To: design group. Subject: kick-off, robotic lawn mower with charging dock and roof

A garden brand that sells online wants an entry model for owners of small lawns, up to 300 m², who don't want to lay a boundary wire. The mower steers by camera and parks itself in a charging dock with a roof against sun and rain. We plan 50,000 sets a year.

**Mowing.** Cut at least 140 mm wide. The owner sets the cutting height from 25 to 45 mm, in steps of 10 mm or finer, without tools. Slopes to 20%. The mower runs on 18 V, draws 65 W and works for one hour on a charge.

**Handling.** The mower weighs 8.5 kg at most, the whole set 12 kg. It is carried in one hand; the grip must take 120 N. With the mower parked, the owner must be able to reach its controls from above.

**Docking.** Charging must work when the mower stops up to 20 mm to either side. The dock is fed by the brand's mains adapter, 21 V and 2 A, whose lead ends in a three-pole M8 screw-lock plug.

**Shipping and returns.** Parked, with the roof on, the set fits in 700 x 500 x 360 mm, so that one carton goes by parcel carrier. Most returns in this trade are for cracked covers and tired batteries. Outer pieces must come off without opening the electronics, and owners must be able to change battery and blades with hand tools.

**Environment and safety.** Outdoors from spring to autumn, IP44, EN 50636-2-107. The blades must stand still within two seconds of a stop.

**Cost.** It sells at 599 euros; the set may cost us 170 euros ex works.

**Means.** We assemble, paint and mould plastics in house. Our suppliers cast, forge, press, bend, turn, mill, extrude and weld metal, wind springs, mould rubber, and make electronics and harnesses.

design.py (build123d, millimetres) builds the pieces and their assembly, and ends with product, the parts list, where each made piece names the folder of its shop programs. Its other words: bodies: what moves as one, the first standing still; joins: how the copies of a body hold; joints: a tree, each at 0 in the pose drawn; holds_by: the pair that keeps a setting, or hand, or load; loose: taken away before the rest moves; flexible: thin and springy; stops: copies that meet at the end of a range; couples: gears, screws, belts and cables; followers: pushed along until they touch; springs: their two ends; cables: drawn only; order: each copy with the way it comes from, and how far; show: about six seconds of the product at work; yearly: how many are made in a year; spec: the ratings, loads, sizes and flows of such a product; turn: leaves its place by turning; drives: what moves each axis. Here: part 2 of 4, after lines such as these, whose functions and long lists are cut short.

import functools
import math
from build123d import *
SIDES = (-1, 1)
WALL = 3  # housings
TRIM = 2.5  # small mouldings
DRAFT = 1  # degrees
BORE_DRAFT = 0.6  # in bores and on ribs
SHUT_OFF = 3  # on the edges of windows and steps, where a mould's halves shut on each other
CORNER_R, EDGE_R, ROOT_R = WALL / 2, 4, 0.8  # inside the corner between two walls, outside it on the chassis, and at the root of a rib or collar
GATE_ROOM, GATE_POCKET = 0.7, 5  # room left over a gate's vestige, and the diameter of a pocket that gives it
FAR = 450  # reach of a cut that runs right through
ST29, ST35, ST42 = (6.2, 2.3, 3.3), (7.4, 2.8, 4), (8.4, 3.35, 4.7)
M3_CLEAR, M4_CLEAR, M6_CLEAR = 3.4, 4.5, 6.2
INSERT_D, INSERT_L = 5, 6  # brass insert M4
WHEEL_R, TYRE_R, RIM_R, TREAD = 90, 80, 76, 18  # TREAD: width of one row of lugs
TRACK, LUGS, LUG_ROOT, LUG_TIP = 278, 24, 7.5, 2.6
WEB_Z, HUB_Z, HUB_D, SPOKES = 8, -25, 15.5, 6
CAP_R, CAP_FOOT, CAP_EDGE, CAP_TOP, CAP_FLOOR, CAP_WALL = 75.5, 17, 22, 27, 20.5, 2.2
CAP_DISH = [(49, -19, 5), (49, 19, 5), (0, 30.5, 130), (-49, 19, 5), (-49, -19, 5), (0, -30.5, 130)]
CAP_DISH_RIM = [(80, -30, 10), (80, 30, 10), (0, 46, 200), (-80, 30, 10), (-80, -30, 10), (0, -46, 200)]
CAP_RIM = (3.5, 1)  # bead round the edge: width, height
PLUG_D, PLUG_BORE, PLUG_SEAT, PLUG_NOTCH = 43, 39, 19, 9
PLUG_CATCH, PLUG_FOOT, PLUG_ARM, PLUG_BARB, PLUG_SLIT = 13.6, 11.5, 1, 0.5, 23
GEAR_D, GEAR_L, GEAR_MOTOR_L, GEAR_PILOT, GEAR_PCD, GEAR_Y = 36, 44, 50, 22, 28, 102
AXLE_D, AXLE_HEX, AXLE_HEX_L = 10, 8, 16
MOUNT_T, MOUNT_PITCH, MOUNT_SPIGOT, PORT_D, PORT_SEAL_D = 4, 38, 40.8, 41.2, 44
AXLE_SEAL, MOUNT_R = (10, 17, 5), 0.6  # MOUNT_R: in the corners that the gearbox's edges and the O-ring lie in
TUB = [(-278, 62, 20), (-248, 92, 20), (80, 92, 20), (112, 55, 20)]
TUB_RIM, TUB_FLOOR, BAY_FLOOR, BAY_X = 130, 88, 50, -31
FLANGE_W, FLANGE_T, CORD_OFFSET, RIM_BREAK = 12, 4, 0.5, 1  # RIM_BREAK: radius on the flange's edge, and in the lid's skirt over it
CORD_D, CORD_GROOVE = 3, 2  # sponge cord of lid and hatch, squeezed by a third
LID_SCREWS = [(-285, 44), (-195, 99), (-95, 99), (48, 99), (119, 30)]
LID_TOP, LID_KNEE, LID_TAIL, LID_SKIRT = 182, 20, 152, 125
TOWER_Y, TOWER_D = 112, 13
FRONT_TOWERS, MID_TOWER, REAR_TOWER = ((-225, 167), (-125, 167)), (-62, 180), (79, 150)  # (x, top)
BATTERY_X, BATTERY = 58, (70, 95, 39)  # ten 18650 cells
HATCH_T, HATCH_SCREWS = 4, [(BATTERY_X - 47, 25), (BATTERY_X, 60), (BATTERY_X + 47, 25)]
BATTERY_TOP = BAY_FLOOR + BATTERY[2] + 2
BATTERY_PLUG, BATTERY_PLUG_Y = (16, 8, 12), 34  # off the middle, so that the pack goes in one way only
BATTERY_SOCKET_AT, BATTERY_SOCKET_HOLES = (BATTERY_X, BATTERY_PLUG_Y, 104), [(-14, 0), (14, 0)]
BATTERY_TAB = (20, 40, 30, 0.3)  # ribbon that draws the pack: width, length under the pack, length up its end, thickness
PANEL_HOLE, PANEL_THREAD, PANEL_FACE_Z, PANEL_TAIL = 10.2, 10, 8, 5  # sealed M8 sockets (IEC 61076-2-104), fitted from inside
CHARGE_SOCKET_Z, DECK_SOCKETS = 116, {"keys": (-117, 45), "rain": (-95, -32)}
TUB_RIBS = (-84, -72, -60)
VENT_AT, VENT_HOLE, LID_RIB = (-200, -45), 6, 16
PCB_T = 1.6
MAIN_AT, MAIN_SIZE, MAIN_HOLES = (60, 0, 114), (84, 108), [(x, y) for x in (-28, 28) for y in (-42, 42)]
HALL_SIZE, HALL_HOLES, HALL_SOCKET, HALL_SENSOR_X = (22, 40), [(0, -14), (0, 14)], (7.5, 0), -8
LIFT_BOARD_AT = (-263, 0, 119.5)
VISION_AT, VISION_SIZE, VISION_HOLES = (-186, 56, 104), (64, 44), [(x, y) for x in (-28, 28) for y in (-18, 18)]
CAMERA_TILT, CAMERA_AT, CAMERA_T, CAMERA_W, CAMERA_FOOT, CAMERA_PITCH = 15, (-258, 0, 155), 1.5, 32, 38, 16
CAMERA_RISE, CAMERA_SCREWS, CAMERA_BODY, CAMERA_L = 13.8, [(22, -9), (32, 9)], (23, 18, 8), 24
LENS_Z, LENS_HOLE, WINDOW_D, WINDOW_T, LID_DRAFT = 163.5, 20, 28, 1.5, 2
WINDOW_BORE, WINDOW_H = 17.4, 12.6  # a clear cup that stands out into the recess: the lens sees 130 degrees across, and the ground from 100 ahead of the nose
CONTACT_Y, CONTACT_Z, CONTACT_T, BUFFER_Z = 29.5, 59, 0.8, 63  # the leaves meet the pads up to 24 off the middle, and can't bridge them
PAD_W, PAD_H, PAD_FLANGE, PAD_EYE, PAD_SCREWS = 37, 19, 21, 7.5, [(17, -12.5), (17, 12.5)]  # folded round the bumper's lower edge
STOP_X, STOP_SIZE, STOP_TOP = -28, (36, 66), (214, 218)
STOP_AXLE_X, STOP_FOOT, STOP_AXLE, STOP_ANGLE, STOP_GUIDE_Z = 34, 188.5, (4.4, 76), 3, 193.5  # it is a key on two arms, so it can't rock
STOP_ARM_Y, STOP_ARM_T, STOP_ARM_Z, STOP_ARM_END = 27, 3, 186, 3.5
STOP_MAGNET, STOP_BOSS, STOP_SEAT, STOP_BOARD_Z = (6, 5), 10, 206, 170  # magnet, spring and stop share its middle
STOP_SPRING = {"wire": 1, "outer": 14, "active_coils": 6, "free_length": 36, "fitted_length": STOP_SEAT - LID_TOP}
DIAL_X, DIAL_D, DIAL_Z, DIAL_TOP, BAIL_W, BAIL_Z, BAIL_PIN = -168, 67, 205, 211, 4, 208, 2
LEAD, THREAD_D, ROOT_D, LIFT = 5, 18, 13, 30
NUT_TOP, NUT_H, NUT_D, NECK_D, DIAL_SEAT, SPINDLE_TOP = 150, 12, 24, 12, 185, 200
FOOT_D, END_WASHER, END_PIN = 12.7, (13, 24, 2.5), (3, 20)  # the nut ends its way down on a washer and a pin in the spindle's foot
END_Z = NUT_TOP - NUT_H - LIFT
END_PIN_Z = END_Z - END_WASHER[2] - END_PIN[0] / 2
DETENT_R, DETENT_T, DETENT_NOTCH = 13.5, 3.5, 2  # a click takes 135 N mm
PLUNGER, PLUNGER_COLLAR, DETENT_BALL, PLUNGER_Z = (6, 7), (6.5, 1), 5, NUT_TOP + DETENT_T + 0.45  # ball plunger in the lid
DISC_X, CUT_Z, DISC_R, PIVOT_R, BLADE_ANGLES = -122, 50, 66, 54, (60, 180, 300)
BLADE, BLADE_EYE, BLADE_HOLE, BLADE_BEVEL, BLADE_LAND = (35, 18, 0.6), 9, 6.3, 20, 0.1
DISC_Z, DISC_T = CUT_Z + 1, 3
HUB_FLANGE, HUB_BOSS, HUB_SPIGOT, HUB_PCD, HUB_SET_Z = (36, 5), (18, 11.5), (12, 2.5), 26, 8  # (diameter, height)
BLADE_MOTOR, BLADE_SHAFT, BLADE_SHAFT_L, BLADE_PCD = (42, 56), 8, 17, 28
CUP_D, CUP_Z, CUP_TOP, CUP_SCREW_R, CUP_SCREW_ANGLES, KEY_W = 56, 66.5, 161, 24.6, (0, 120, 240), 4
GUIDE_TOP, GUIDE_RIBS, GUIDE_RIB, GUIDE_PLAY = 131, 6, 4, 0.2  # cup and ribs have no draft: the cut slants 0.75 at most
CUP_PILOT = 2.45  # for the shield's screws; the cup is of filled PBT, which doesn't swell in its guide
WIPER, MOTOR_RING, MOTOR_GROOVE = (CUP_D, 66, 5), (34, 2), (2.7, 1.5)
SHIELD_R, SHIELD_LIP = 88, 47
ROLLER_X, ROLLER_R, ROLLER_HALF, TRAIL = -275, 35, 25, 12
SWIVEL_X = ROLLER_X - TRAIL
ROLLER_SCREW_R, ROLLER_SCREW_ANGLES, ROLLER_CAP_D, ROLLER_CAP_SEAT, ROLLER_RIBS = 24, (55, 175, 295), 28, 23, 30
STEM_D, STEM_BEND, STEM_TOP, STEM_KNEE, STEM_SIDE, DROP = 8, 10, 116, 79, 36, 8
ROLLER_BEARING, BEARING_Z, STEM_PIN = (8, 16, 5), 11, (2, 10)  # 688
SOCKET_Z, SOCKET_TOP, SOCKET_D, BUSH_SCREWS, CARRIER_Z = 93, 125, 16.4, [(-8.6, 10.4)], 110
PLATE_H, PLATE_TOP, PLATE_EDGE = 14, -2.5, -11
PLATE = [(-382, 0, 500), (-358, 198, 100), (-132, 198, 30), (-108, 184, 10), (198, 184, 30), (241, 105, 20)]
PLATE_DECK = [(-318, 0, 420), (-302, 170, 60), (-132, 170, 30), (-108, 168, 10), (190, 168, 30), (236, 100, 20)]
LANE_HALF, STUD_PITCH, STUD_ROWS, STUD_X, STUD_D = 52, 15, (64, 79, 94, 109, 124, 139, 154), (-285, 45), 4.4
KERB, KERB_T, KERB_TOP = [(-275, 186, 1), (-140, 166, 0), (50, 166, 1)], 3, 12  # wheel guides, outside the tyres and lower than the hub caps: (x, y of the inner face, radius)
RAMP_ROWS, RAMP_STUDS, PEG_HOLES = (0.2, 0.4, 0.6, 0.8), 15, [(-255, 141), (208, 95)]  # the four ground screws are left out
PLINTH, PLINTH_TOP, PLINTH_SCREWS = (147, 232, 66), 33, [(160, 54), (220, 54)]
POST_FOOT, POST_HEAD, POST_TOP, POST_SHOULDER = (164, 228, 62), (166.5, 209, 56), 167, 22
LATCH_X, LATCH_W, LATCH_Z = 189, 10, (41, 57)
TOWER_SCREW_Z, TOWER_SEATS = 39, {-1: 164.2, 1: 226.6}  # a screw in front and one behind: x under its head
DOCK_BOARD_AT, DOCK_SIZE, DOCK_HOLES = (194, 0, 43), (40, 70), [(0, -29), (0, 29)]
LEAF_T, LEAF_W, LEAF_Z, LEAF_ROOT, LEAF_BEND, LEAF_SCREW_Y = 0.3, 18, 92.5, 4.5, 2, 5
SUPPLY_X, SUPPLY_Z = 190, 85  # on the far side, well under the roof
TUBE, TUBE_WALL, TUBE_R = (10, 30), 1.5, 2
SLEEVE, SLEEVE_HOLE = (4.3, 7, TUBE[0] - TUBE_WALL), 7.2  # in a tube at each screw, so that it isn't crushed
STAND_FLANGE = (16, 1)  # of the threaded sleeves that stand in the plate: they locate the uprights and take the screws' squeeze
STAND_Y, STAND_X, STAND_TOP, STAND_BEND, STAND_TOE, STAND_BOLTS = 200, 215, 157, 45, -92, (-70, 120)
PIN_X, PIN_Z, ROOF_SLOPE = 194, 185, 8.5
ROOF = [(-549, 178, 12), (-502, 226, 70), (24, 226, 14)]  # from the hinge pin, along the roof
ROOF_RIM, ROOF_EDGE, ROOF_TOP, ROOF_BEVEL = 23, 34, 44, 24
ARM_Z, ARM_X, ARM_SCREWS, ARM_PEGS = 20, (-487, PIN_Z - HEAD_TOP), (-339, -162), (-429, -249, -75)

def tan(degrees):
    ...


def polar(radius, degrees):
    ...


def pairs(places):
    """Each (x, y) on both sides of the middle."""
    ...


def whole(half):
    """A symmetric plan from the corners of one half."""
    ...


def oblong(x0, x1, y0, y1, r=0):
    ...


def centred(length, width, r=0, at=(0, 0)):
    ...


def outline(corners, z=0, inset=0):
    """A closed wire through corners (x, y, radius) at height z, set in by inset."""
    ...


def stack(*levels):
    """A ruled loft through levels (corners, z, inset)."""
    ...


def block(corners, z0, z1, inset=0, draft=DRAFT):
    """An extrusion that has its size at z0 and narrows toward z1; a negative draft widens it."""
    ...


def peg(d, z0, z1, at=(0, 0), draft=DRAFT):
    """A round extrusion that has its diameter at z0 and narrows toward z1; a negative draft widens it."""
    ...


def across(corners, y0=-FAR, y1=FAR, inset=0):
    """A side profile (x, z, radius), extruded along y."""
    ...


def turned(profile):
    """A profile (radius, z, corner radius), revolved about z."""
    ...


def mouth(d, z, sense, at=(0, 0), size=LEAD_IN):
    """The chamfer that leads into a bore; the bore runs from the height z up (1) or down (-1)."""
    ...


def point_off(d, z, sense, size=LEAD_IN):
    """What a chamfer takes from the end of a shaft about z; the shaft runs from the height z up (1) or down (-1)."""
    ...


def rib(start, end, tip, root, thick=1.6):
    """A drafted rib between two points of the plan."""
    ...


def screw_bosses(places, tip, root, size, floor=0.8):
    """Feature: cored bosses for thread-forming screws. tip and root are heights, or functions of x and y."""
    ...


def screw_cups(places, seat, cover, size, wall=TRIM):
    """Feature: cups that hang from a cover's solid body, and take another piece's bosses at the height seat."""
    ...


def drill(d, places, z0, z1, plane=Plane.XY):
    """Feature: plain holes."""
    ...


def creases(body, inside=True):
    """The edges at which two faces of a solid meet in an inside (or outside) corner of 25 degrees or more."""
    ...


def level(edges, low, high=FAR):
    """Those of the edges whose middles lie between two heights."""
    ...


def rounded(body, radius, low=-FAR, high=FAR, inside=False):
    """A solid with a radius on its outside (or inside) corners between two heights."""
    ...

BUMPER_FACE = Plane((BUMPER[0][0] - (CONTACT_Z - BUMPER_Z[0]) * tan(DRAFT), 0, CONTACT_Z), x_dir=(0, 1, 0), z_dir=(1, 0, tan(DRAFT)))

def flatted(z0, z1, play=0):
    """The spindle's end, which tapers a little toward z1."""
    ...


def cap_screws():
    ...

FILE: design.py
@functools.cache
def cap_body(inset=0):
    with BuildPart() as body:
        with BuildSketch(Plane.XZ):
            with BuildLine():
                rim = Polyline((PLUG_NOTCH, CAP_TOP - inset), (0, CAP_TOP - inset), (0, CAP_FOOT - inset), (CAP_R - inset, CAP_FOOT - inset), (CAP_R - 0.06 - inset, CAP_EDGE - 1.6 - inset / 2), (CAP_R - 2.4 - inset / 2, CAP_EDGE - inset))
                TangentArc(rim @ 0, rim @ 1, tangent=(1, 0))
            make_face()
        revolve(axis=Axis.Z)
        add(stack((CAP_DISH, CAP_FLOOR - inset), (CAP_DISH_RIM, CAP_TOP + 0.5 - inset)), mode=Mode.SUBTRACT)
    return body.part


def make_hub_cap():
    width, high = CAP_RIM
    with BuildPart() as cap:
        add(cap_body())
        add(turned([(CAP_R - width - 1, CAP_EDGE - 1.2), (CAP_R - 0.1, CAP_EDGE - 1.8), (CAP_R - 0.3, CAP_EDGE + high, 1.5), (CAP_R - width, CAP_EDGE + high, 0.5), (CAP_R - width - 1, CAP_EDGE)]))
        add(cap_body(CAP_WALL), mode=Mode.SUBTRACT)
        add([peg(PLUG_D + 6, PLUG_SEAT - 3, CAP_FLOOR - 1, draft=-DRAFT), peg(PLUG_BORE + 4, PLUG_CATCH, PLUG_SEAT - 1, draft=-DRAFT)])
        drill(PLUG_D + 1, [(0, 0)], PLUG_SEAT, CAP_TOP)  # with room for the plug's gate
        drill(PLUG_BORE, [(0, 0)], 0, CAP_TOP)
        add([mouth(PLUG_BORE, PLUG_SEAT, -1), block(centred(PLUG_NOTCH, PLUG_D - 0.4, 1), PLUG_SEAT - 1.5, PLUG_SEAT + 1, draft=-DRAFT)], mode=Mode.SUBTRACT)  # a blade gets under the plug at each notch
        screw_bosses(cap_screws(), WEB_Z + WALL, CAP_EDGE + 0.2, ST29, 1.6)
    return cap.part


def make_hub_plug():
    """Hides the axle screw. Four arms snap behind the cap, with barbs that slope both ways; two notches take a lever."""
    skirt, barb = PLUG_BORE / 2 - 0.1, PLUG_CATCH + 0.1 - PLUG_BARB
    with BuildPart() as plug:
        with BuildSketch(Plane.XZ):
            Polygon((0, PLUG_SEAT), (skirt - PLUG_ARM - 0.1, PLUG_SEAT), (skirt - PLUG_ARM + 0.1, PLUG_FOOT), (skirt - 0.2, PLUG_FOOT), (skirt + PLUG_BARB, barb - 0.2), (skirt + PLUG_BARB, barb), (skirt, barb + PLUG_BARB), (skirt, PLUG_SEAT),
                    (PLUG_D / 2, PLUG_SEAT), (PLUG_D / 2 - 0.05, CAP_FLOOR), (PLUG_D / 2 - 0.35, CAP_FLOOR + 0.3), (0, CAP_FLOOR + 0.3), align=None)
        revolve(axis=Axis.Z)
        add([block(slit, PLUG_SEAT, PLUG_FOOT - 1, draft=0) for slit in (centred(PLUG_SLIT, 2 * PLUG_D), centred(2 * PLUG_D, PLUG_SLIT))], mode=Mode.SUBTRACT)
        add([block(centred(PLUG_NOTCH, 3.4, 0, (0, side * PLUG_D / 2)), PLUG_SEAT, CAP_TOP, draft=0) for side in SIDES], mode=Mode.SUBTRACT)
    return plug.part


# ---- Caster roller: two shells about z, parted at z = 0 ----

def roller_screws():
    return [polar(ROLLER_SCREW_R, angle) for angle in ROLLER_SCREW_ANGLES]


def roller_body(inset=0):
    return turned([(0, -inset), (ROLLER_R - inset, -inset), (ROLLER_R - 1 - inset, ROLLER_HALF - 4 - inset, 14 - inset), (ROLLER_CAP_D / 2 + 1, ROLLER_HALF - inset), (0, ROLLER_HALF - inset)])


def roller_shell():
    """Feature: half of the barrel, with its bearing seat."""
    _, outer, width = ROLLER_BEARING
    add(roller_body())
    add(roller_body(WALL), mode=Mode.SUBTRACT)
    add(turned([(0, BEARING_Z - 0.5), (outer / 2 + 2.6, BEARING_Z - 0.5), (outer / 2 + 2.8, BEARING_Z + width), (ROLLER_CAP_D / 2 + 0.6, BEARING_Z + width), (ROLLER_CAP_D / 2 + 0.9, ROLLER_HALF - 1), (0, ROLLER_HALF - 1)]))
    add(peg(ROLLER_CAP_SEAT, BEARING_Z + width + TRIM, ROLLER_HALF + 1, draft=-BORE_DRAFT), mode=Mode.SUBTRACT)
    drill(outer - 0.08, [(0, 0)], 0, BEARING_Z + width)
    drill(outer - 2.4, [(0, 0)], 0, ROLLER_HALF)
    add(mouth(outer - 0.08, BEARING_Z - 0.5, 1), mode=Mode.SUBTRACT)


def roller_tread():
    """Feature: fine notches round the barrel."""
    with PolarLocations(0, ROLLER_RIBS):
        add(block(oblong(ROLLER_R - 0.9, ROLLER_R + 2, -0.8, 0.8), 2, 16, draft=-DRAFT), mode=Mode.SUBTRACT)


def make_outer_roller_shell():
    with BuildPart() as shell:
        roller_shell()
        add([peg(10, 0, ROLLER_HALF - 1, at, -BORE_DRAFT) & roller_body(1) for at in roller_screws()])
        add([peg(6.4, TRIM, ROLLER_HALF + 1, at, -BORE_DRAFT) for at in roller_screws()], mode=Mode.SUBTRACT)
        drill(ST29[2], roller_screws(), -1, 5)
        drill(ROLLER_CAP_D + 0.6, [(0, 0)], ROLLER_HALF - 1.5, ROLLER_HALF + 1)
        roller_tread()
    return shell.part


def make_inner_roller_shell():
    with BuildPart() as shell:
        roller_shell()
        screw_bosses([(x, -y) for x, y in roller_screws()], 0, ROLLER_HALF - 4.2, ST29, 2)
        roller_tread()
    return shell.part


def make_roller_cap():
    """Soft; a ring on its skirt is drawn 0.4 into the seat that it grips."""
    seat, skirt = ROLLER_HALF - 1.5, ROLLER_CAP_SEAT / 2 + 0.4
    with BuildPart() as cap:
        with BuildSketch(Plane.XZ):
            Polygon((0, seat), (skirt - 2.6, seat), (skirt - 2.5, seat - 4), (skirt - 0.9, seat - 4), (skirt, seat - 2.6), (skirt, seat - 2), (skirt - 0.25, seat - 1.2), (skirt - 0.25, seat), (ROLLER_CAP_D / 2, seat), (ROLLER_CAP_D / 2 - 0.03, seat + 1.2), (ROLLER_CAP_D / 2 - 0.7, seat + 2), (6, seat + 2.4), (5.4, seat + 1.6), (4.8, seat + 2.5), (0, seat + 2.6), align=None)
        revolve(axis=Axis.Z)
    return cap.part


# ---- Chassis ----

def port_plane(side):
    """At a gearbox's face, z along its shaft."""
    return Plane((0, side * GEAR_Y, WHEEL_R), x_dir=(1, 0, 0), z_dir=(0, side, 0))


def mount_screws():
    return [(x * MOUNT_PITCH / 2, y * MOUNT_PITCH / 2) for x in SIDES for y in SIDES]


def face_screws(circle):
    return [polar(circle / 2, 45 + 90 * k) for k in range(4)]


def bush_screws():
    return shifted((SWIVEL_X, 0), pairs(BUSH_SCREWS))


def shifted(at, places):
    return [(at[0] + x, at[1] + y) for x, y in places]


def battery_bay(grow=0):
    return block(centred(BATTERY[0] + 0.6, BATTERY[1] + 0.6, 3, (BATTERY_X, 0)), BATTERY_TOP + grow, BAY_FLOOR - 1, -grow, -DRAFT)


@functools.cache
def tub_body(inset=0):
    """A deep bay for motors and battery, and a raised floor over the cutter and the caster."""
    front = across([(-FAR, TUB_FLOOR + inset), (BAY_X + inset, TUB_FLOOR + inset, 4 + inset), (BAY_X + inset + 1.5, 20), (-FAR, 20)])
    return block(whole(TUB), TUB_RIM + inset, BAY_FLOOR + inset, inset).cut(front).cut(battery_bay(inset))


def port_holes(side):
    port = port_plane(side)
    return [port * hole for hole in (peg(PORT_D, -3, -17, draft=0), peg(PORT_SEAL_D, 0, -3, draft=0), mouth(PORT_SEAL_D, 0, -1, size=0.8), *(peg(ST29[1], 0, -11, at, BORE_DRAFT) for at in mount_screws()))]


def charge_hole(reach=0):
    return Plane.YZ * peg(PANEL_HOLE, TUB[-1][0] - 6, TUB[-1][0] + 2 + reach, (0, CHARGE_SOCKET_Z), 0)


def make_tub():
    floor, wall, cutter, spindle, swivel = TUB_FLOOR + WALL, GEAR_Y - TUB[1][1] + 2.4, (DISC_X, 0), (DIAL_X, 0), (SWIVEL_X, 0)
    posts = [(at, LIFT_BOARD_AT[2], floor) for at in shifted(LIFT_BOARD_AT, HALL_HOLES)]
    posts += [(at, VISION_AT[2], floor) for at in shifted(VISION_AT, VISION_HOLES)] + [(at, MAIN_AT[2], BATTERY_TOP + WALL) for at in shifted(MAIN_AT, MAIN_HOLES)]
    posts += [(at, BATTERY_SOCKET_AT[2], BATTERY_TOP + WALL) for at in shifted(BATTERY_SOCKET_AT, BATTERY_SOCKET_HOLES)]
    with BuildPart() as tub:
        add([tub_body(), rounded(block(whole(TUB), TUB_RIM, TUB_RIM - FLANGE_T, -FLANGE_W), RIM_BREAK, TUB_RIM)])
        fillet(creases(tub.part), CORNER_R)
        bay = battery_bay(1)
        fillet(level(creases(tub.part, False), BAY_FLOOR, TUB_FLOOR).filter_by(lambda edge: not bay.is_inside(edge @ 0.5)), EDGE_R)
        # caster socket, and the motor ports with their bosses
        add([peg(SOCKET_D + 6.4, TUB_RIM, SOCKET_Z, swivel), *(peg(ST29[0] + 0.8, TUB_RIM, SOCKET_Z, at, BORE_DRAFT) for at in bush_screws())])
        add([rib((x, y), (TUB[0][0] + 2, 3.4 * y), SOCKET_Z + 1, TUB_RIM - 1) for x, y in bush_screws()])
        add([rib((x, side * (TUB[1][1] - 2)), (x, side * (TUB[1][1] + FLANGE_W - 3)), TUB_FLOOR + 4, TUB_RIM - 1) for x in TUB_RIBS for side in SIDES])
        add([port_plane(side) * peg(d, 0, -wall, at, -DRAFT) for side in SIDES for d, at in [(PORT_SEAL_D + 4.4, (0, 0)), *((ST29[0], at) for at in mount_screws())]])
        add(rounded(rounded(tub_body(WALL), CORNER_R, high=TUB_RIM), EDGE_R, inside=True), mode=Mode.SUBTRACT)
        # guide of the motor cup with its ribs and wiper seat, foot of the spindle, and posts for the boards
        add([peg(CUP_D + 7, GUIDE_TOP, floor - 1, cutter, -BORE_DRAFT), peg(WIPER[1] + 5, TUB_FLOOR - WIPER[2] - 0.5, TUB_FLOOR + 1, cutter, -DRAFT), peg(FOOT_D + 6, END_PIN_Z - END_PIN[0], floor - 1, spindle, -BORE_DRAFT),
             *(rib(*shifted(cutter, [polar(CUP_D / 2 + 2.5, angle), polar(78, angle)]), floor + 9, floor - 1, 1.8) for angle in (0, 45, 90, 225, 270, 315)),
             *(peg(ST29[0], top, root - 1, at, -BORE_DRAFT) for at, top, root in posts)])
        fillet(level(creases(tub.part), TUB_FLOOR, floor + 9).filter_by(lambda edge: (edge @ 0.5).X > TUB[0][0] + WALL and abs((edge @ 0.5).Y) < TUB[1][1] - WALL and (edge @ 0.5).X < BAY_X), ROOT_R)
        add([peg(ST35[0], BAY_FLOOR + 14, BAY_FLOOR + 2, at, -DRAFT) for at in pairs(HATCH_SCREWS)])
        groove = block(whole(TUB), TUB_RIM - CORD_GROOVE, TUB_RIM + 1, -CORD_OFFSET - 2, 0).cut(block(whole(TUB), TUB_RIM - 5, TUB_RIM + 2, 2 - CORD_OFFSET, 0))
        add([groove, peg(CUP_D + 2.2, GUIDE_TOP, TUB_FLOOR - 1, cutter, BORE_DRAFT), peg(WIPER[1] + 0.1, TUB_FLOOR, TUB_FLOOR - 7, cutter, 0), peg(FOOT_D + 0.3, floor, NUT_TOP, spindle, -BORE_DRAFT),
             block(oblong(DISC_X - CUP_D / 2 - 5, DISC_X - CUP_D / 2 + 3, -KEY_W / 2 - 0.3, KEY_W / 2 + 0.3), floor, GUIDE_TOP + 1, draft=-BORE_DRAFT),
             peg(SOCKET_D, SOCKET_TOP, SOCKET_Z - 1, swivel, -BORE_DRAFT), *port_holes(-1), *port_holes(1), charge_hole(), block(centred(*BATTERY_PLUG[:2], 1, BATTERY_SOCKET_AT), BATTERY_TOP + WALL + 0.1, BATTERY_TOP - 1, -0.7, -DRAFT),
             *(peg(ST29[1], top, top - 11, at, BORE_DRAFT) for at, top, _ in posts), *(peg(3.6, root - WALL, top - 12.5, at, BORE_DRAFT) for at, top, root in posts if top - root > 14),
             peg(12, TUB_RIM, SOCKET_TOP + WALL, swivel), *(peg(ST35[1], BAY_FLOOR, BAY_FLOOR + 11.5, at, BORE_DRAFT) for at in pairs(HATCH_SCREWS)),
             *(peg(ST29[1], SOCKET_Z, SOCKET_Z + 11, at, BORE_DRAFT) for at in bush_screws()), *(peg(3.2, TUB_RIM, SOCKET_Z + 13, at, BORE_DRAFT) for at in bush_screws()),
             *(peg(ST35[2], TUB_RIM + 1, TUB_RIM - FLANGE_T - 1, at, 0) for at in pairs(LID_SCREWS))], mode=Mode.SUBTRACT)
        with Locations(cutter):
            with PolarLocations(0, GUIDE_RIBS, 180 / GUIDE_RIBS):
                add(block(oblong(CUP_D / 2 - 1, CUP_D / 2 + 2, -GUIDE_RIB / 2, GUIDE_RIB / 2), GUIDE_TOP, TUB_FLOOR, draft=-BORE_DRAFT))
        drill(CUP_D + GUIDE_PLAY, [cutter], TUB_FLOOR, GUIDE_TOP)
        add([mouth(CUP_D + GUIDE_PLAY, GUIDE_TOP, -1, cutter), mouth(WIPER[1] + 0.1, TUB_FLOOR - WIPER[2] - 0.5, 1, cutter), mouth(FOOT_D + 0.5, END_PIN_Z - END_PIN[0], -1, spindle), mouth(SOCKET_D + 0.6, SOCKET_Z, 1, swivel, 0.4)], mode=Mode.SUBTRACT)
    return tub.part


@functools.cache
def lid_body(inset=0):
    roof = across([(-FAR, 100), (TUB[-1][0] + 20, 100), (TUB[-1][0] + 20, LID_TAIL - 20 * (LID_TOP - LID_TAIL) / (TUB[-1][0] - LID_KNEE)), (LID_KNEE, LID_TOP, 60), (-FAR, LID_TOP)], inset=inset)
    return block(whole(TUB), TUB_RIM - inset, LID_TOP + 5, inset, LID_DRAFT) & roof


LID_FRONT = Plane((TUB[0][0] + (LENS_Z - TUB_RIM) * tan(LID_DRAFT), 0, LENS_Z), x_dir=(0, 1, 0), z_dir=(-1, 0, tan(LID_DRAFT)))
STOP_BOARD_AT = (STOP_X - HALL_SENSOR_X, 0, STOP_BOARD_Z)


def lens_hole(reach=0):
    return Plane.YZ * peg(LENS_HOLE, LID_FRONT.origin.X + 6, LID_FRONT.origin.X - 3 - reach, (0, LENS_Z), 0)


def lid_wells():
    """(place, top) of the towers that carry the covers."""
    return [((x, side * TOWER_Y), top) for x, top in (*FRONT_TOWERS, MID_TOWER, REAR_TOWER) for side in SIDES]


def saddles():
    """Forks on the lid, open at the top, in which the stop button's axle turns."""
    x, z, r, y, top = STOP_AXLE_X, STOP_FOOT, STOP_AXLE[0] / 2 + 0.15, STOP_ARM_Y + STOP_ARM_T + 1.8, STOP_FOOT + 2.5
    slot = across([(x - r, z - r, r - 0.05), (x + r, z - r, r - 0.05), (x + r + 0.04, top - 1, 0), (x + r + 1, top + 0.4, 0), (x - r - 1, top + 0.4, 0), (x - r - 0.04, top - 1, 0)])
    return [rib((x - 5.5, side * y), (x + 5.5, side * y), top, LID_TOP - 10, 2.8).cut(slot) for side in SIDES]


def skirt_notch():
    """In the lid's skirt, over the caster's socket."""
    return block(centred(24, 40, 0, (SWIVEL_X - 4, 0)), TUB_RIM, LID_SKIRT - 1, draft=-SHUT_OFF)


def make_lid():
    deck, roof, spindle, detent, neck = TUB_RIM + WALL, LID_TOP - WALL, (DIAL_X, 0), (DIAL_X - DETENT_R, 0), NUT_TOP + DETENT_T + 0.3
    plunger, coil = PLUNGER_Z + PLUNGER_COLLAR[1], STOP_SPRING["outer"]
    to_wall = lambda x, y: (x, math.copysign(TUB[1][1] - 2, y)) if abs(y) > TUB[1][1] else (x - math.copysign(9, x), y)
    ribs = [rib((x, -TUB[1][1]), (x, TUB[1][1]), roof - LID_RIB, roof + 1, 2) for x in (DIAL_X, STOP_X - 7)]  # carry a knock on the cutter and a slap on the stop button
    hollow = rounded(lid_body(WALL), CORNER_R, deck).cut(*ribs)
    with BuildPart() as lid:
        add(block(whole(TUB), LID_SKIRT, deck, -FLANGE_W - 2.6))
        add(rounded(lid_body(), EDGE_R, deck))
        fillet(creases(lid.part), CORNER_R)
        add([*(peg(TOWER_D, top, LID_SKIRT, at, -BORE_DRAFT) for at, top in lid_wells()), *(rib(at, (at[0] - 4 * (at[0] > 0), to_wall(*at)[1]), top - 4, deck - 1, 2) for at, top in lid_wells())])
        fillet(creases(lid.part), ROOT_R)
        add([rounded(block(whole(TUB), TUB_RIM, LID_SKIRT - 1, -FLANGE_W - 0.3, -DRAFT), RIM_BREAK, TUB_RIM), skirt_notch()], mode=Mode.SUBTRACT)
        add([*(peg(ST35[0], deck + 13, deck - 1, at, -DRAFT) for at in pairs(LID_SCREWS)), *(rib(at, to_wall(*at), deck + 10, deck - 1) for at in pairs(LID_SCREWS)), *saddles()])
        add(rounded(hollow, ROOT_R, deck), mode=Mode.SUBTRACT)
        # bearing and seal of the spindle, the detent's tube, the seat of the stop spring, and posts for the Hall board
        add([peg(NECK_D + 5.4, neck, roof + 1, spindle, -BORE_DRAFT), peg(PLUNGER[0] + 4.4, plunger, roof + 1, detent, -BORE_DRAFT), peg(NECK_D + 8, DIAL_SEAT - 0.5, LID_TOP - 1, spindle, -DRAFT),
             peg(coil + 4.4, LID_TOP + 2, LID_TOP - 1, (STOP_X, 0), -DRAFT), *(peg(ST29[0], STOP_BOARD_Z + PCB_T, roof + 1, at, -DRAFT) for at in shifted(STOP_BOARD_AT, HALL_HOLES))])
        screw_bosses(shifted(CAMERA_AT, CAMERA_SCREWS), CAMERA_AT[2] + CAMERA_T, roof + 1, ST35, 1)
        add([peg(NECK_D + 0.2, DIAL_SEAT - 3.5, neck - 1, spindle, -BORE_DRAFT), mouth(NECK_D + 0.8, neck, 1, spindle), peg(NECK_D + 3.2, DIAL_SEAT - 3.5, DIAL_SEAT, spindle, 0), mouth(NECK_D + 3.2, DIAL_SEAT - 0.5, -1, spindle),
             peg(PLUNGER[0] - 0.1, plunger, PLUNGER_Z + PLUNGER[1] + 1, detent, 0), peg(PLUNGER[0] - 0.5, plunger, roof, detent, BORE_DRAFT), peg(coil + 0.6, LID_TOP, LID_TOP + 3, (STOP_X, 0), -10),
             *(peg(ST29[1], STOP_BOARD_Z, LID_TOP - 1.5, at, BORE_DRAFT) for at in shifted(STOP_BOARD_AT, HALL_HOLES)), *(peg(ST35[1], TUB_RIM, deck + 10.6, at, BORE_DRAFT) for at in pairs(LID_SCREWS)),
             *(peg(8.2, top - WALL, LID_SKIRT - 1, at, -BORE_DRAFT) for at, top in lid_wells()), *(peg(ST35[2], top + 1, top - WALL - 1, at, 0) for at, top in lid_wells()),
             lens_hole(), *(peg(PANEL_HOLE, roof - 1, LID_TOP + 1, at, 0) for at in DECK_SOCKETS.values()), peg(VENT_HOLE, roof - 1, LID_TOP + 1, VENT_AT, 0)], mode=Mode.SUBTRACT)
    return lid.part


def make_window():
    """A clear cup with a flange, and a short spigot that centres it in the lid."""
    outside, inside = LENS_HOLE / 2, WINDOW_BORE / 2
    with BuildPart() as window:
        with BuildSketch(Plane.XZ):
            Polygon((0, WINDOW_H), (outside - 0.15, WINDOW_H), (outside, WINDOW_T), (WINDOW_D / 2 - 0.05, WINDOW_T), (WINDOW_D / 2, 0), (outside - 0.15, 0), (outside - 0.3, -1),
                    (inside + 0.15, -1), (inside, WINDOW_H - WINDOW_T), (0, WINDOW_H - WINDOW_T), align=None)
        revolve(axis=Axis.Z)
        fillet(level(creases(window.part), WINDOW_T), WINDOW_T / 2)
    return window.part


HATCH_RING = centred(BATTERY[0] + 9, BATTERY[1] + 9, 7, (BATTERY_X, 0))


def make_hatch():
    front, side, rear = HATCH_SCREWS[0][0] - 5, HATCH_SCREWS[1][1] + 5, HATCH_SCREWS[2][0] + 5
    with BuildPart() as hatch:
        add(block(whole([(front, 38, 10), (front + 14, side, 10), (rear - 14, side, 10), (rear, 38, 10)]), BAY_FLOOR, BAY_FLOOR - HATCH_T))
        add(block(HATCH_RING, BAY_FLOOR - CORD_GROOVE, BAY_FLOOR, -2, 0).cut(block(HATCH_RING, BAY_FLOOR - 5, BAY_FLOOR + 1, 2, 0)), mode=Mode.SUBTRACT)
        width, length, _, _ = BATTERY_TAB
        add(block(oblong(BATTERY_X + BATTERY[0] / 2 - length - 2, BATTERY_X + BATTERY[0] / 2 + 1, -width / 2 - 2, width / 2 + 2, 2), BAY_FLOOR, BAY_FLOOR - 1, draft=5), mode=Mode.SUBTRACT)  # the pull tab lies here
        drill(ST35[2], pairs(HATCH_SCREWS), BAY_FLOOR - HATCH_T - 1, BAY_FLOOR + 1)
    return hatch.part


def make_motor_mount():
    """Carries a gearmotor in its port, with an O-ring on the spigot and a lip seal on the shaft."""
    _, seal, width = AXLE_SEAL
    with BuildPart() as mount:
        add([block(centred(MOUNT_PITCH + 12, MOUNT_PITCH + 12, 6), 0, MOUNT_T), peg(seal + 4.6, MOUNT_T + width + 0.5, 1, draft=-DRAFT), peg(MOUNT_SPIGOT, 0, -12, draft=BORE_DRAFT)])
        add([peg(GEAR_D + 0.2, 0, -13, draft=-BORE_DRAFT), peg(GEAR_PILOT + 0.2, -1, 2.1, draft=0), peg(seal, MOUNT_T + 0.5, 12, draft=0)], mode=Mode.SUBTRACT)
        fillet(level(creases(mount.part), MOUNT_T, MOUNT_T), ROOT_R)
        fillet(level(creases(mount.part), 0, 2.1), MOUNT_R)
        add([point_off(MOUNT_SPIGOT - 0.25, -12, 1), mouth(GEAR_D + 0.45, -12, 1, size=0.3), mouth(seal, MOUNT_T + width + 0.5, -1)], mode=Mode.SUBTRACT)
        drill(AXLE_D + 1.5, [(0, 0)], 0, 12)
        drill(M3_CLEAR, face_screws(GEAR_PCD), -1, MOUNT_T + 0.01)
        drill(6, face_screws(GEAR_PCD), MOUNT_T, MOUNT_T + 2 * ROOT_R)  # the heads seal on a flat
        drill(ST29[2], mount_screws(), -1, MOUNT_T + 1)
    return mount.part


def camera_line():
    """The camera bracket's middle line: its foot, then a plate that leans forward."""
    run, rise = polar(CAMERA_RISE + 6, 90 + CAMERA_TILT)
    return [(CAMERA_FOOT, CAMERA_T / 2), (0, CAMERA_T / 2), (run, CAMERA_T / 2 + rise)]


CAMERA_FACE = Plane((polar(CAMERA_RISE, 90 + CAMERA_TILT)[0], 0, CAMERA_T / 2 + polar(CAMERA_RISE, 90 + CAMERA_TILT)[1]), x_dir=(0, 1, 0), z_dir=(-1, 0, -tan(CAMERA_TILT))).offset(CAMERA_T / 2)


def make_camera_bracket():
    with BuildPart() as bracket:
        folded(camera_line(), CAMERA_T, CAMERA_W, CAMERA_T)
        drill(ST35[2], CAMERA_SCREWS, -1, 3)
        drill(M3_CLEAR, [(side * CAMERA_PITCH / 2, 0) for side in SIDES], -3, 1, CAMERA_FACE)
    return bracket.part


def laminate(size, holes):
    """Feature: a bare circuit board."""
    add(block(centred(*size, 2), 0, PCB_T, draft=0))
    drill(3.2, holes, 0, PCB_T)


def make_main_board():
    with BuildPart() as board:
        laminate(MAIN_SIZE, MAIN_HOLES)
    return board.part


def make_hall_board():
    with BuildPart() as board:
        laminate(HALL_SIZE, HALL_HOLES)
    return board.part


def pad_line():
    """The contact pad's middle line: its flange, then the face, which leans as the bumper does."""
    return [(PAD_FLANGE, CONTACT_T / 2), (0, CONTACT_T / 2), (PAD_H * tan(DRAFT), CONTACT_T / 2 + PAD_H)]


def make_contact_pad():
    with BuildPart() as pad:
        folded(pad_line(), CONTACT_T, PAD_W, CONTACT_T)
        drill(M3_CLEAR, [(PAD_EYE, 0), *PAD_SCREWS], -1, 2)
    return pad.part


# ---- Cutter and its lift ----

THREAD_FOOT = END_Z + 2
CUP_GATE = (23.5, 60)  # radius and angle: between two screws, outside the O-ring's groove
NUT_X, WEB_TOP, NUT_LUG = DIAL_X - DISC_X, NUT_TOP - 1, 80  # NUT_LUG: degrees of thread in each half of the nut


def helical(section, z, turns, start=0):
    """A section (radius, height) swept along the spindle's lead, from height z at angle start."""
    path = Edge.make_helix(LEAD, LEAD * turns, THREAD_D / 2, (0, 0, z))
    return Rot(0, 0, start) * Solid.sweep(Plane.XZ * Face(outline([(r, z + h) for r, h in section])), Wire([path]), is_frenet=True)


def tooth(root, crest, play=0):
    """A 30 degree thread section between two radii; it is half a lead wide on the pitch line."""
    pitch = (THREAD_D + ROOT_D) / 4
    half = lambda r: LEAD / 4 - play + (r - pitch) * tan(15) * math.copysign(1, root - crest)
    return [(root, -half(root)), (crest, -half(crest)), (crest, half(crest)), (root, half(root))]


def spindle_core():
    return peg(8, TUB_FLOOR + WALL, DIAL_SEAT - 3, draft=BORE_DRAFT)


def end_pin_hole():
    return Plane.YZ * peg(END_PIN[0], -FOOT_D, FOOT_D, (0, END_PIN_Z), 0)


def make_spindle():
    foot, flange, turns = TUB_FLOOR + WALL, NUT_TOP + DETENT_T, int((NUT_TOP - THREAD_FOOT) / LEAD)
    notch = [(0, flange - DETENT_NOTCH), (DETENT_NOTCH + 1, flange + 1), (-DETENT_NOTCH - 1, flange + 1)]
    with BuildPart() as spindle:
        with BuildSketch(Plane.XZ):
            Polygon((0, foot), (FOOT_D / 2 - 0.6, foot), (FOOT_D / 2, foot + 0.6), (FOOT_D / 2, END_Z), (ROOT_D / 2, END_Z + 0.2), (ROOT_D / 2, NUT_TOP), (DETENT_R + 3.5, NUT_TOP + 0.2), (DETENT_R + 3.5, flange - 0.2), (NECK_D / 2, flange), (NECK_D / 2, DIAL_SEAT - 0.5), (NECK_D / 2 - 0.5, DIAL_SEAT), (0, DIAL_SEAT), align=None)
        revolve(axis=Axis.Z)
        add(flatted(DIAL_SEAT - 1, SPINDLE_TOP))
        add(Plane.YZ * block(notch, 3 - DETENT_R, -4 - DETENT_R, draft=-BORE_DRAFT), mode=Mode.SUBTRACT)  # one click for each 5 mm
        add([spindle_core(), end_pin_hole(), peg(ST35[1], SPINDLE_TOP, DIAL_SEAT - 1, draft=BORE_DRAFT)], mode=Mode.SUBTRACT)
        for k in range(2 * turns - 1):
            add(helical(tooth(ROOT_D / 2 - 0.5, THREAD_D / 2), THREAD_FOOT + k * LEAD / 2, 0.5, 180 * k), clean=False)
    return spindle.part


def nut_lugs():
    """(angle, height) of the middle of the two pieces of thread in the nut: each lies in the spindle's groove."""
    level = THREAD_FOOT + LEAD * (int((NUT_TOP - NUT_H / 2 - THREAD_FOOT) / LEAD) + 0.5)
    return [(angle, level + LEAD * angle / 360) for angle in (-90, 90)]


def cup_screws():
    return [polar(CUP_SCREW_R, angle) for angle in CUP_SCREW_ANGLES]


def make_motor_cup():
    """Slides in the tub's guide, keyed by the web that carries its nut."""
    nut = (NUT_X, 0)
    with BuildPart() as cup:
        add([peg(CUP_D, CUP_TOP, CUP_Z, draft=0), peg(NUT_D + 0.6, WEB_TOP, NUT_TOP - NUT_H, nut), peg(NUT_D + 0.6, WEB_TOP, NUT_TOP, nut, 0),
             block(oblong(NUT_X + NUT_D / 2 - 0.8, 1.5 - CUP_D / 2, -KEY_W / 2 - 0.3, KEY_W / 2 + 0.3), WEB_TOP, TUB_FLOOR + WALL + LIFT + 1, draft=BORE_DRAFT)])
        add([peg(CUP_D - 4.4, CUP_TOP, CUP_Z + WALL, draft=BORE_DRAFT), point_off(CUP_D, CUP_Z, 1, 1), peg(THREAD_D + 0.5, NUT_TOP, NUT_TOP - NUT_H, nut, 0), peg(END_WASHER[1] + 1.5, NUT_TOP - NUT_H, END_Z, nut, -BORE_DRAFT)], mode=Mode.SUBTRACT)
        add(turned(centred(MOTOR_GROOVE[0], 2 * MOTOR_GROOVE[1], 0, (sum(MOTOR_RING) / 2 + 0.3, CUP_Z + WALL))), mode=Mode.SUBTRACT)  # the O-ring lies round the motor's boss and screws
        add([peg(ST29[0], CUP_Z + 11, CUP_Z + 2, at, -BORE_DRAFT) for at in cup_screws()])
        add([peg(CUP_PILOT, CUP_Z, CUP_Z + 8.6, at, BORE_DRAFT) for at in cup_screws()], mode=Mode.SUBTRACT)
        drill(16.2, [(0, 0)], CUP_Z, CUP_Z + WALL)
        drill(M3_CLEAR, face_screws(BLADE_PCD), CUP_Z, CUP_Z + WALL)
        for angle, z in nut_lugs():
            add(Pos(*nut) * helical(tooth(THREAD_D / 2 + 1, ROOT_D / 2 + 0.25, 0.12), z - LEAD * NUT_LUG / 720, NUT_LUG / 360, angle - NUT_LUG / 2))
    return cup.part

def shield_body(inset=0):
    return turned([(0, SHIELD_LIP - inset), (SHIELD_R - inset, SHIELD_LIP - inset), (SHIELD_R - 0.21 - inset, 59 - inset / 2, 6 - inset), (SHIELD_R - 11 - inset / 3, CUP_Z - inset, 12 - inset), (0, CUP_Z - inset)])


def make_shield():
    with BuildPart() as shield:
        add(shield_body())
        add(shield_body(TRIM), mode=Mode.SUBTRACT)
        add(peg(CUP_D + 4.6, CUP_Z + 5, CUP_Z - 1, draft=-DRAFT))  # centres it on the cup
        with PolarLocations(0, 12):
            add(rib((CUP_D / 2 + 1, 0), (SHIELD_R - 17, 0), CUP_Z + 3, CUP_Z - 1))
        add(peg(CUP_D + 0.3, CUP_Z, CUP_Z + 6, draft=-DRAFT), mode=Mode.SUBTRACT)
        add([peg(GATE_POCKET, CUP_Z - GATE_ROOM, CUP_Z, polar(CUP_GATE[0], CUP_GATE[1] + angle), -DRAFT) for angle in CUP_SCREW_ANGLES], mode=Mode.SUBTRACT)  # one takes the cup's gate, whichever way the shield goes on
        drill(HUB_FLANGE[0] + 3, [(0, 0)], SHIELD_LIP, CUP_Z + 1)
        drill(ST29[2], cup_screws(), SHIELD_LIP, CUP_Z + 1)
    return shield.part


def hub_screws():
    return [polar(HUB_PCD / 2, angle) for angle in BLADE_ANGLES]


def blade_pivots():
    return [polar(PIVOT_R, angle) for angle in BLADE_ANGLES]


HUB_BREAK = 0.5


def make_disc_hub():
    (flange, thick), (boss, top), (spigot, deep), c = HUB_FLANGE, HUB_BOSS, HUB_SPIGOT, HUB_BREAK
    with BuildPart() as hub:
        with BuildSketch(Plane.XZ):
            Polygon((0, -deep), (spigot / 2 - c, -deep), (spigot / 2, c - deep), (spigot / 2, 0), (flange / 2, 0), (flange / 2, thick - c), (flange / 2 - c, thick), (boss / 2, thick), (boss / 2, top - c), (boss / 2 - c, top), (0, top), align=None)
        revolve(axis=Axis.Z)
        with Locations((0, 0, top)):
            CounterSinkHole(BLADE_SHAFT / 2, BLADE_SHAFT / 2 + c, counter_sink_angle=90)
        drill(4, hub_screws(), 0, thick)  # M4
        drill(4, [(0, HUB_SET_Z)], 0, boss, Plane.YZ)  # M4, for the set screw
    return hub.part


def make_blade_disc():
    with BuildPart() as disc:
        with BuildSketch(Plane.XZ):
            Polygon((0, 0), (DISC_R, 0), (DISC_R - 0.1, 6), (DISC_R - 2.4, 6), (DISC_R - 2.6, DISC_T), (0, DISC_T), align=None)
        revolve(axis=Axis.Z)
        with PolarLocations(0, 6):
            add(rib((HUB_FLANGE[0] / 2 + 2, 0), (DISC_R - 1.5, 0), 5.5, 1, 1.8))
        add([peg(2 * INSERT_D, INSERT_L + 3.5, 1, at, -DRAFT) for at in blade_pivots()])
        drill(INSERT_D, blade_pivots(), 0, INSERT_L)
        drill(4.2, blade_pivots(), 0, INSERT_L + 1.5)
        drill(HUB_SPIGOT[0] + 0.2, [(0, 0)], 0, DISC_T)
        drill(M4_CLEAR, hub_screws(), 0, DISC_T)
        drill(7, [polar(42, angle + 30) for angle in BLADE_ANGLES], 0, DISC_T)  # a rod through one locks the disc
    return disc.part


def make_blade():
    length, width, thick = BLADE
    bevel = (thick - BLADE_LAND) / tan(BLADE_BEVEL)
    with BuildPart() as blade:
        with BuildSketch():
            with Locations((length / 2 - BLADE_EYE, 0)):
                RectangleRounded(length, width, 1)
            Circle(BLADE_HOLE / 2, mode=Mode.SUBTRACT)
        extrude(amount=thick)
        with BuildSketch(Plane.YZ):  # both long edges cut
            Polygon((-width / 2, 0), (width / 2, 0), (width / 2, BLADE_LAND), (width / 2 - bevel, thick), (bevel - width / 2, thick), (-width / 2, BLADE_LAND), align=None)
        extrude(amount=length, both=True, mode=Mode.INTERSECT)
    return blade.part


# ---- Caster's stem and bearings ----

BEARING_END = BEARING_Z + ROLLER_BEARING[2]
STEM_END, STEM_PIN_Y = 0.4 - BEARING_END, BEARING_END + STEM_PIN[0] / 2  # the axle screw draws both inner rings and their spacer against the pin
STEM_PATH = [(0, 0, STEM_TOP), (0, 0, STEM_KNEE), (0, STEM_SIDE, STEM_KNEE), (TRAIL, STEM_SIDE, ROLLER_R), (TRAIL, STEM_END, ROLLER_R)]
STEM_TAP, STEM_PILOT, BUSH_MOUTH = 10, 13, 0.4
CARRIER_WEB, CARRIER_FLAT = STEM_TOP + 2, SOCKET_D / 2 - GATE_ROOM
CARRIER_TOP = SOCKET_TOP - 0.5  # the nose rests on the head of the stem's screw; this pivot and both journals get a film of grease


def make_caster_stem():
    with BuildPart() as stem:
        with BuildLine() as path:
            for k in (1, 2, 3):
                before, corner, after = (Vector(p) for p in STEM_PATH[k - 1:k + 2])
                start, end = corner + (before - corner).normalized() * STEM_BEND, corner + (after - corner).normalized() * STEM_BEND
                Line(last if k > 1 else before, start)
                TangentArc(start, end, tangent=corner - before)
                last = end
            Line(last, STEM_PATH[-1])
        with BuildSketch(Plane.XY.offset(STEM_TOP)):
            Circle(STEM_D / 2)
        sweep(path=path.line)
        for plane in (Plane.XY.offset(STEM_TOP), Plane(STEM_PATH[-1], z_dir=(0, -1, 0))):  # M4 in each end
            drill(4, [(0, 0)], 0, -STEM_TAP, plane)
            drill(3.3, [(0, 0)], 0, -STEM_PILOT, plane)
        drill(STEM_PIN[0], [(STEM_PIN_Y, ROLLER_R)], TRAIL - STEM_D, TRAIL + STEM_D, Plane.YZ)
    return stem.part


def make_stem_bush():
    """Its bore bears at the foot, far from the upper journal, so that the caster swivels lightly."""
    foot, top = SOCKET_Z - WALL, CARRIER_Z - DROP
    with BuildPart() as bush:
        with BuildSketch(Plane.XY.offset(SOCKET_Z)):
            Circle(SOCKET_D / 2 + 1.1)
            with Locations(*pairs(BUSH_SCREWS)):
                Circle(4.2)
        extrude(amount=-WALL)
        add(peg(SOCKET_D + 0.15, top, SOCKET_Z - 1, draft=-BORE_DRAFT))
        add([peg(STEM_D + 0.2, foot, top, draft=-BORE_DRAFT), mouth(STEM_D + 0.2, foot, 1, size=BUSH_MOUTH)], mode=Mode.SUBTRACT)
        drill(ST29[2], pairs(BUSH_SCREWS), foot, SOCKET_Z)
    return bush.part


def make_magnet_carrier():
    """Tops the stem: its upper journal, and the seat of the lift magnet."""
    with BuildPart() as carrier:
        add(peg(SOCKET_D - 0.25, CARRIER_TOP, CARRIER_Z, draft=BORE_DRAFT))
        add([peg(STEM_D + 0.15, STEM_TOP, CARRIER_Z, draft=0), peg(12.25, CARRIER_WEB, CARRIER_TOP, draft=-BORE_DRAFT)], mode=Mode.SUBTRACT)
        add(block(oblong(CARRIER_FLAT, SOCKET_D, -STEM_D, STEM_D), CARRIER_TOP, CARRIER_Z, draft=-BORE_DRAFT), mode=Mode.SUBTRACT)  # a flat keeps the gate off the socket's wall
        drill(M4_CLEAR, [(0, 0)], CARRIER_Z, CARRIER_TOP)
    return carrier.part


# ---- Dock: base plate, plinth and tower ----

@functools.cache
def plate_body(inset=0):
    floor, lane = -PLATE_H - inset, oblong(PLATE_DECK[0][0] + 14, PLINTH[0] - 8, -LANE_HALF, LANE_HALF, 20)
    with BuildPart() as body:
        add(stack((whole(PLATE), floor, inset), (whole(PLATE), PLATE_EDGE - 0.8 * inset, inset + 0.2), (whole(PLATE_DECK), PLATE_TOP - inset, inset / 4)))
        add(stack((lane, PLATE_TOP - 0.5 - inset, -1), (lane, -inset, 4)))  # the caster's lane
    return body.part


def track_studs():
    """Staggered rows along both wheel tracks; the wheels stand on their tips."""
    places = [(x + row % 2 * STUD_PITCH / 2, y) for row, y in enumerate(STUD_ROWS) for x in range(*STUD_X, STUD_PITCH)]
    return pairs([at for at in places if all(math.dist(at, hole) > 15 for hole in PEG_HOLES)])


def ramp_studs():
    """(x, y, z) in rows across the ramp."""
    (toe, _, _), (toe_side, wide, _), (crest, _, _), (crest_side, narrow, _) = *PLATE[:2], *PLATE_DECK[:2]
    for share in RAMP_ROWS:
        middle, side, half = toe + share * (crest - toe), toe_side + share * (crest_side - toe_side), wide + share * (narrow - wide)
        for y in range(-8 * RAMP_STUDS, 8 * RAMP_STUDS + 1, RAMP_STUDS):
            x = middle + 3 + (side - middle) * (y / half) ** 2 * 1.3
            yield x, y, max(point.Z for point, _ in plate_body().find_intersection_points(Axis((x, y, 0), (0, 0, 1))))


STAND_SEAT = STAND_FLANGE[1] + 0.1 - PLATE_H


def stand_bolts():
    return pairs([(x, STAND_Y) for x in STAND_BOLTS])


def make_base_plate():
    ribs = [rib((x, -220), (x, 220), -PLATE_H, 2, 2) for x in (-300, -225, -150, -75, 0, 75, 150, 198)]
    ribs += [rib((-390, y), (250, y), -PLATE_H, 2, 2) for y in (-TRACK / 2 + 14, -LANE_HALF - 20, 0, LANE_HALF + 20, TRACK / 2 - 14)]
    (start, wide, _), (knee, narrow, _), (end, _, _) = KERB
    kerb = KERB + [(x, y + KERB_T, r) for x, y, r in reversed(KERB)]
    stays = [(x, narrow + max(0, knee - x) * (wide - narrow) / (knee - start)) for x in range(start + 15, end, 30)]
    with BuildPart() as plate:
        add(plate_body())
        add([block(oblong(STAND_TOE - 12, STAND_X - STAND_BEND, *sorted((side * (STAND_Y - 17.5), side * (STAND_Y + 16))), 6), -PLATE_H, PLATE_EDGE, draft=3) for side in SIDES])  # shelves for the roof's stand
        add([block([(x, side * y, r) for x, y, r in kerb], KERB_TOP, PLATE_EDGE, draft=-BORE_DRAFT) for side in SIDES])  # wheel guides
        add([rib((x, side * (y + 2)), (x, side * (y + 9)), KERB_TOP - 6, PLATE_EDGE, 2) for x, y in stays for side in SIDES])  # stay them from outside
        add(plate_body(WALL).cut(*ribs), mode=Mode.SUBTRACT)
        screw_cups(pairs(PEG_HOLES), lambda x, y: PLATE_TOP - 6, plate_body(1), (19, 0, 10))  # for ground screws
        holes = [peg(ST35[2], PLATE_TOP - WALL - 1, 1, at, 0) for at in pairs(PLINTH_SCREWS)]
        add(holes + [peg(STAND_FLANGE[0] + 0.4, STAND_SEAT, -PLATE_H, at, -3) for at in stand_bolts()], mode=Mode.SUBTRACT)
        drill(SLEEVE[1] - 0.08, stand_bolts(), -PLATE_H, PLATE_EDGE + 1)
        add([peg(STUD_D, PLATE_TOP - 0.5, 0, at, 15) for at in track_studs()] + [peg(STUD_D + 0.5, z - 1.2, z + 2.2, (x, y), 15) for x, y, z in ramp_studs()])
    return plate.part


@functools.cache
def plinth_body(inset=0):
    front, rear, half = PLINTH
    plan = oblong(front, rear, -half, half, 4)
    return stack((plan, PLATE_TOP - inset, inset), (plan, PLINTH_TOP - 7 - inset, inset + 0.8), (oblong(POST_FOOT[0] - 2, rear, -half, half, 4), PLINTH_TOP - inset, inset + 1))


def plinth_hollow():
    (front, rear, half), foot, roof = PLINTH, PLATE_TOP - WALL, PLINTH_TOP - WALL
    side = [(front + WALL, foot), (front + WALL + 0.8, roof - 7, 2), (POST_FOOT[0] + 2, roof, 2), (rear - WALL - 1, roof, 2), (rear - WALL, foot)]
    return rounded(across(side) & block(oblong(0, FAR, -half, half), foot, PLINTH_TOP, WALL, 1.5), CORNER_R, PLATE_TOP)


TOWER_LEAN, BACK_LEAN, SIDE_LEAN = (abs(POST_HEAD[k] - POST_FOOT[k]) / (POST_TOP - PLINTH_TOP) for k in (0, 1, 2))
LATCH_Y, LATCH_CATCH = POST_FOOT[2] - WALL - 1.1, LATCH_Z[0] + 8.1  # outer face of a latch's arm, under its barb


def latch_windows():
    """Under each barb, so that the mould needs no slide."""
    return [block(centred(LATCH_W - 1.8, 1.6, 0, (LATCH_X, side * (LATCH_Y + 0.75))), LATCH_CATCH, PLINTH_TOP - WALL - 1, draft=-SHUT_OFF) for side in SIDES]


def tower_screw_hole(end, d, inner, outer, draft=0):
    """Along x at the front (-1) or the rear (1), from under the screw's head."""
    return Plane.YZ * peg(d, TOWER_SEATS[end] + end * outer, TOWER_SEATS[end] + end * inner, (0, TOWER_SCREW_Z), draft)


def plinth_pilots(reach=0):
    return {end: tower_screw_hole(end, ST29[1] + 0.02 * reach, -10.5, reach, BORE_DRAFT) for end in SIDES}


def make_plinth():
    front, rear, half = POST_FOOT
    with BuildPart() as plinth:
        add(plinth_body())
        add(plinth_hollow(), mode=Mode.SUBTRACT)
        screw_bosses(pairs(PLINTH_SCREWS), PLATE_TOP, PLINTH_TOP - WALL + 0.5, ST35, 2)
        for x in (front + WALL + 1.2, rear - WALL - 2.4):  # ribs that locate the tower
            add([rib((x, side * 8), (x, side * (half - 12)), PLINTH_TOP + 5, PLINTH_TOP - 1) for side in SIDES])
        top = TOWER_SCREW_Z + ST29[0] / 2
        for end, face, lean in ((-1, front + WALL + 0.1, TOWER_LEAN), (1, rear - WALL - 0.15, BACK_LEAN)):  # lugs for the tower's screws
            add(stack(*[(oblong(*sorted((face - end * (z - PLINTH_TOP) * lean, face - end * (10.5 - inset))), inset - ST29[0] / 2, ST29[0] / 2 - inset), z) for z, inset in ((PLINTH_TOP - 1, 0), (top, 0.15))]))
        add(list(plinth_pilots().values()), mode=Mode.SUBTRACT)
        for side in SIDES:
            arm = [(side * (LATCH_Y - 3), PLINTH_TOP - 1), (side * (LATCH_Y + 1.2), PLINTH_TOP - 1), (side * (LATCH_Y + 1.2), LATCH_CATCH + 1), (side * (LATCH_Y - 0.9), LATCH_CATCH + 6), (side * (LATCH_Y - 1.7), LATCH_CATCH + 6)]
            add((Plane.YZ * block(arm, LATCH_X - LATCH_W, LATCH_X + LATCH_W, draft=0)) & block(centred(LATCH_W - 2, 2 * half + 9, 0, (LATCH_X, 0)), PLINTH_TOP - 2, LATCH_CATCH + 7))
        add(latch_windows(), mode=Mode.SUBTRACT)
        screw_bosses([(DOCK_BOARD_AT[0] + x, y) for x, y in DOCK_HOLES], DOCK_BOARD_AT[2], PLINTH_TOP - 0.8, ST29)
    return plinth.part


@functools.cache
def tower_body(inset=0):
    ahead, astern, aside = (inset * (lean + 1 - math.hypot(1, lean)) for lean in (TOWER_LEAN, BACK_LEAN, SIDE_LEAN))  # keep the leaning walls even
    with BuildPart() as body:
        add(stack(*[(oblong(front - ahead, rear + astern, -half - aside, half + aside), z - inset, inset) for (front, rear, half), z in ((POST_FOOT, PLINTH_TOP), (POST_HEAD, POST_TOP))]))
        fillet(body.edges().group_by(Axis.Z)[-1].filter_by(Axis.X), POST_SHOULDER - inset)
        for end, radius in ((-1, 12), (0, 5)):
            face = body.faces().filter_by(lambda f: abs(f.normal_at().X) > 0.95).sort_by(Axis.X)[end]
            fillet(face.edges().sort_by(Axis.Z)[1:], radius - inset)
    return body.part


TOWER_FACE = Plane((POST_FOOT[0] + (LEAF_Z - PLINTH_TOP) * TOWER_LEAN, 0, LEAF_Z), x_dir=(-TOWER_LEAN, 0, -1), z_dir=(-1, 0, TOWER_LEAN))
TOWER_SIDE = Plane((SUPPLY_X, POST_FOOT[2] - (SUPPLY_Z - PLINTH_TOP) * SIDE_LEAN, SUPPLY_Z), x_dir=(1, 0, 0), z_dir=(0, 1, SIDE_LEAN))


def tower_openings(reach=0):
    """By the side that they open to: latch windows, screws, and the supply socket."""
    low, high = LATCH_Z
    screw = {end: [tower_screw_hole(end, ST29[2], -5, 0.5), tower_screw_hole(end, 6.4, 0, 3 + reach)] for end in SIDES}
    window = [oblong(LATCH_X - LATCH_W / 2, LATCH_X + LATCH_W / 2, z0, z1, 0.8) for z0, z1 in ((low, low + 5.5), (low + 8, high))]
    supply = Plane.XZ * peg(PANEL_HOLE + 0.1, 6 - TOWER_SIDE.origin.Y, -POST_FOOT[2] - 2 - reach, (SUPPLY_X, SUPPLY_Z - 0.07), 0)
    return {"-Y": [across(w, -POST_FOOT[2] - 2 - reach, 7 - POST_FOOT[2]) for w in window], "+Y": [across(w, POST_FOOT[2] - 7, POST_FOOT[2] + 2 + reach) for w in window] + [supply],
            "-X": [Plane.YZ * peg(M3_CLEAR + 0.1, POST_FOOT[0] + 7, POST_FOOT[0] - 2 - reach, (y, LEAF_Z), 0) for _, y in pairs([(0, CONTACT_Y + side * LEAF_SCREW_Y) for side in SIDES])] + screw[-1], "+X": screw[1]}


def make_tower():
    with BuildPart() as tower:
        add(tower_body())
        add([tower_body(WALL), *sum(tower_openings().values(), [])], mode=Mode.SUBTRACT)
    return tower.part


def folded(points, thickness, width, radius):
    """Feature: a strip that is folded at the corners (x, z) of its middle line."""
    way = Vector(points[1][0] - points[0][0], 0, points[1][1] - points[0][1])
    corners = [(x, 0, z) for x, z in points]
    path = Wire.make_polygon(corners, close=False)
    section = Plane(corners[0], x_dir=(0, 1, 0), z_dir=way) * Face(outline(centred(width, thickness)))
    sweep(section, path.fillet_2d(radius + thickness / 2, [v for v in path.vertices() if any((v.center() - Vector(c)).length < 0.01 for c in corners[1:-1])]))


def leaf_line():
    """The contact leaf's middle line as it sits: flat on the tower, out to the mower's pad, and back at the tip."""
    touch, back = TOWER_FACE.to_local_coords(BUMPER_FACE.from_local_coords((0, 0, CONTACT_T - 0.04))), math.radians(35)
    turn = math.atan2(touch.Z, touch.X - LEAF_ROOT)
    knee = (touch.X, touch.Z - LEAF_T / 2 + (LEAF_BEND + LEAF_T / 2) * (math.cos((back - turn) / 2) / math.cos((back + turn) / 2) - 1))
    return [(-LEAF_ROOT, LEAF_T / 2), (LEAF_ROOT, LEAF_T / 2), knee, (knee[0] + 6 * math.cos(back), knee[1] - 6 * math.sin(back))]


def make_contact_leaf():
    with BuildPart() as leaf:
        folded(leaf_line(), LEAF_T, LEAF_W, LEAF_BEND)
        drill(M3_CLEAR, pairs([(0, LEAF_SCREW_Y)]), -1, 1)
    return leaf.part


def make_dock_board():
    with BuildPart() as board:
        laminate(DOCK_SIZE, DOCK_HOLES)
    return board.part


# ---- Roof: from the hinge pin, x along the roof ----

@functools.cache
def roof_body(inset=0):
    plan = whole(ROOF)
    return stack((plan, ROOF_RIM - inset, inset), (plan, ROOF_EDGE - 0.7 * inset, inset + 1), (plan, ROOF_TOP - inset, ROOF_BEVEL + inset / 4))


def roof_screws():
    return pairs([(x, STAND_Y) for x in ARM_SCREWS])


def roof_notches():
    """In the rear rim, where the open roof passes the uprights."""
    rear = ROOF[-1][0]
    return [block(centred(12, TUBE[1] + 4, 0, (rear, side * STAND_Y)), ROOF_RIM - 1, STAND_X + TUBE[0] / 2 + 1 - PIN_X, draft=3) for side in SIDES]
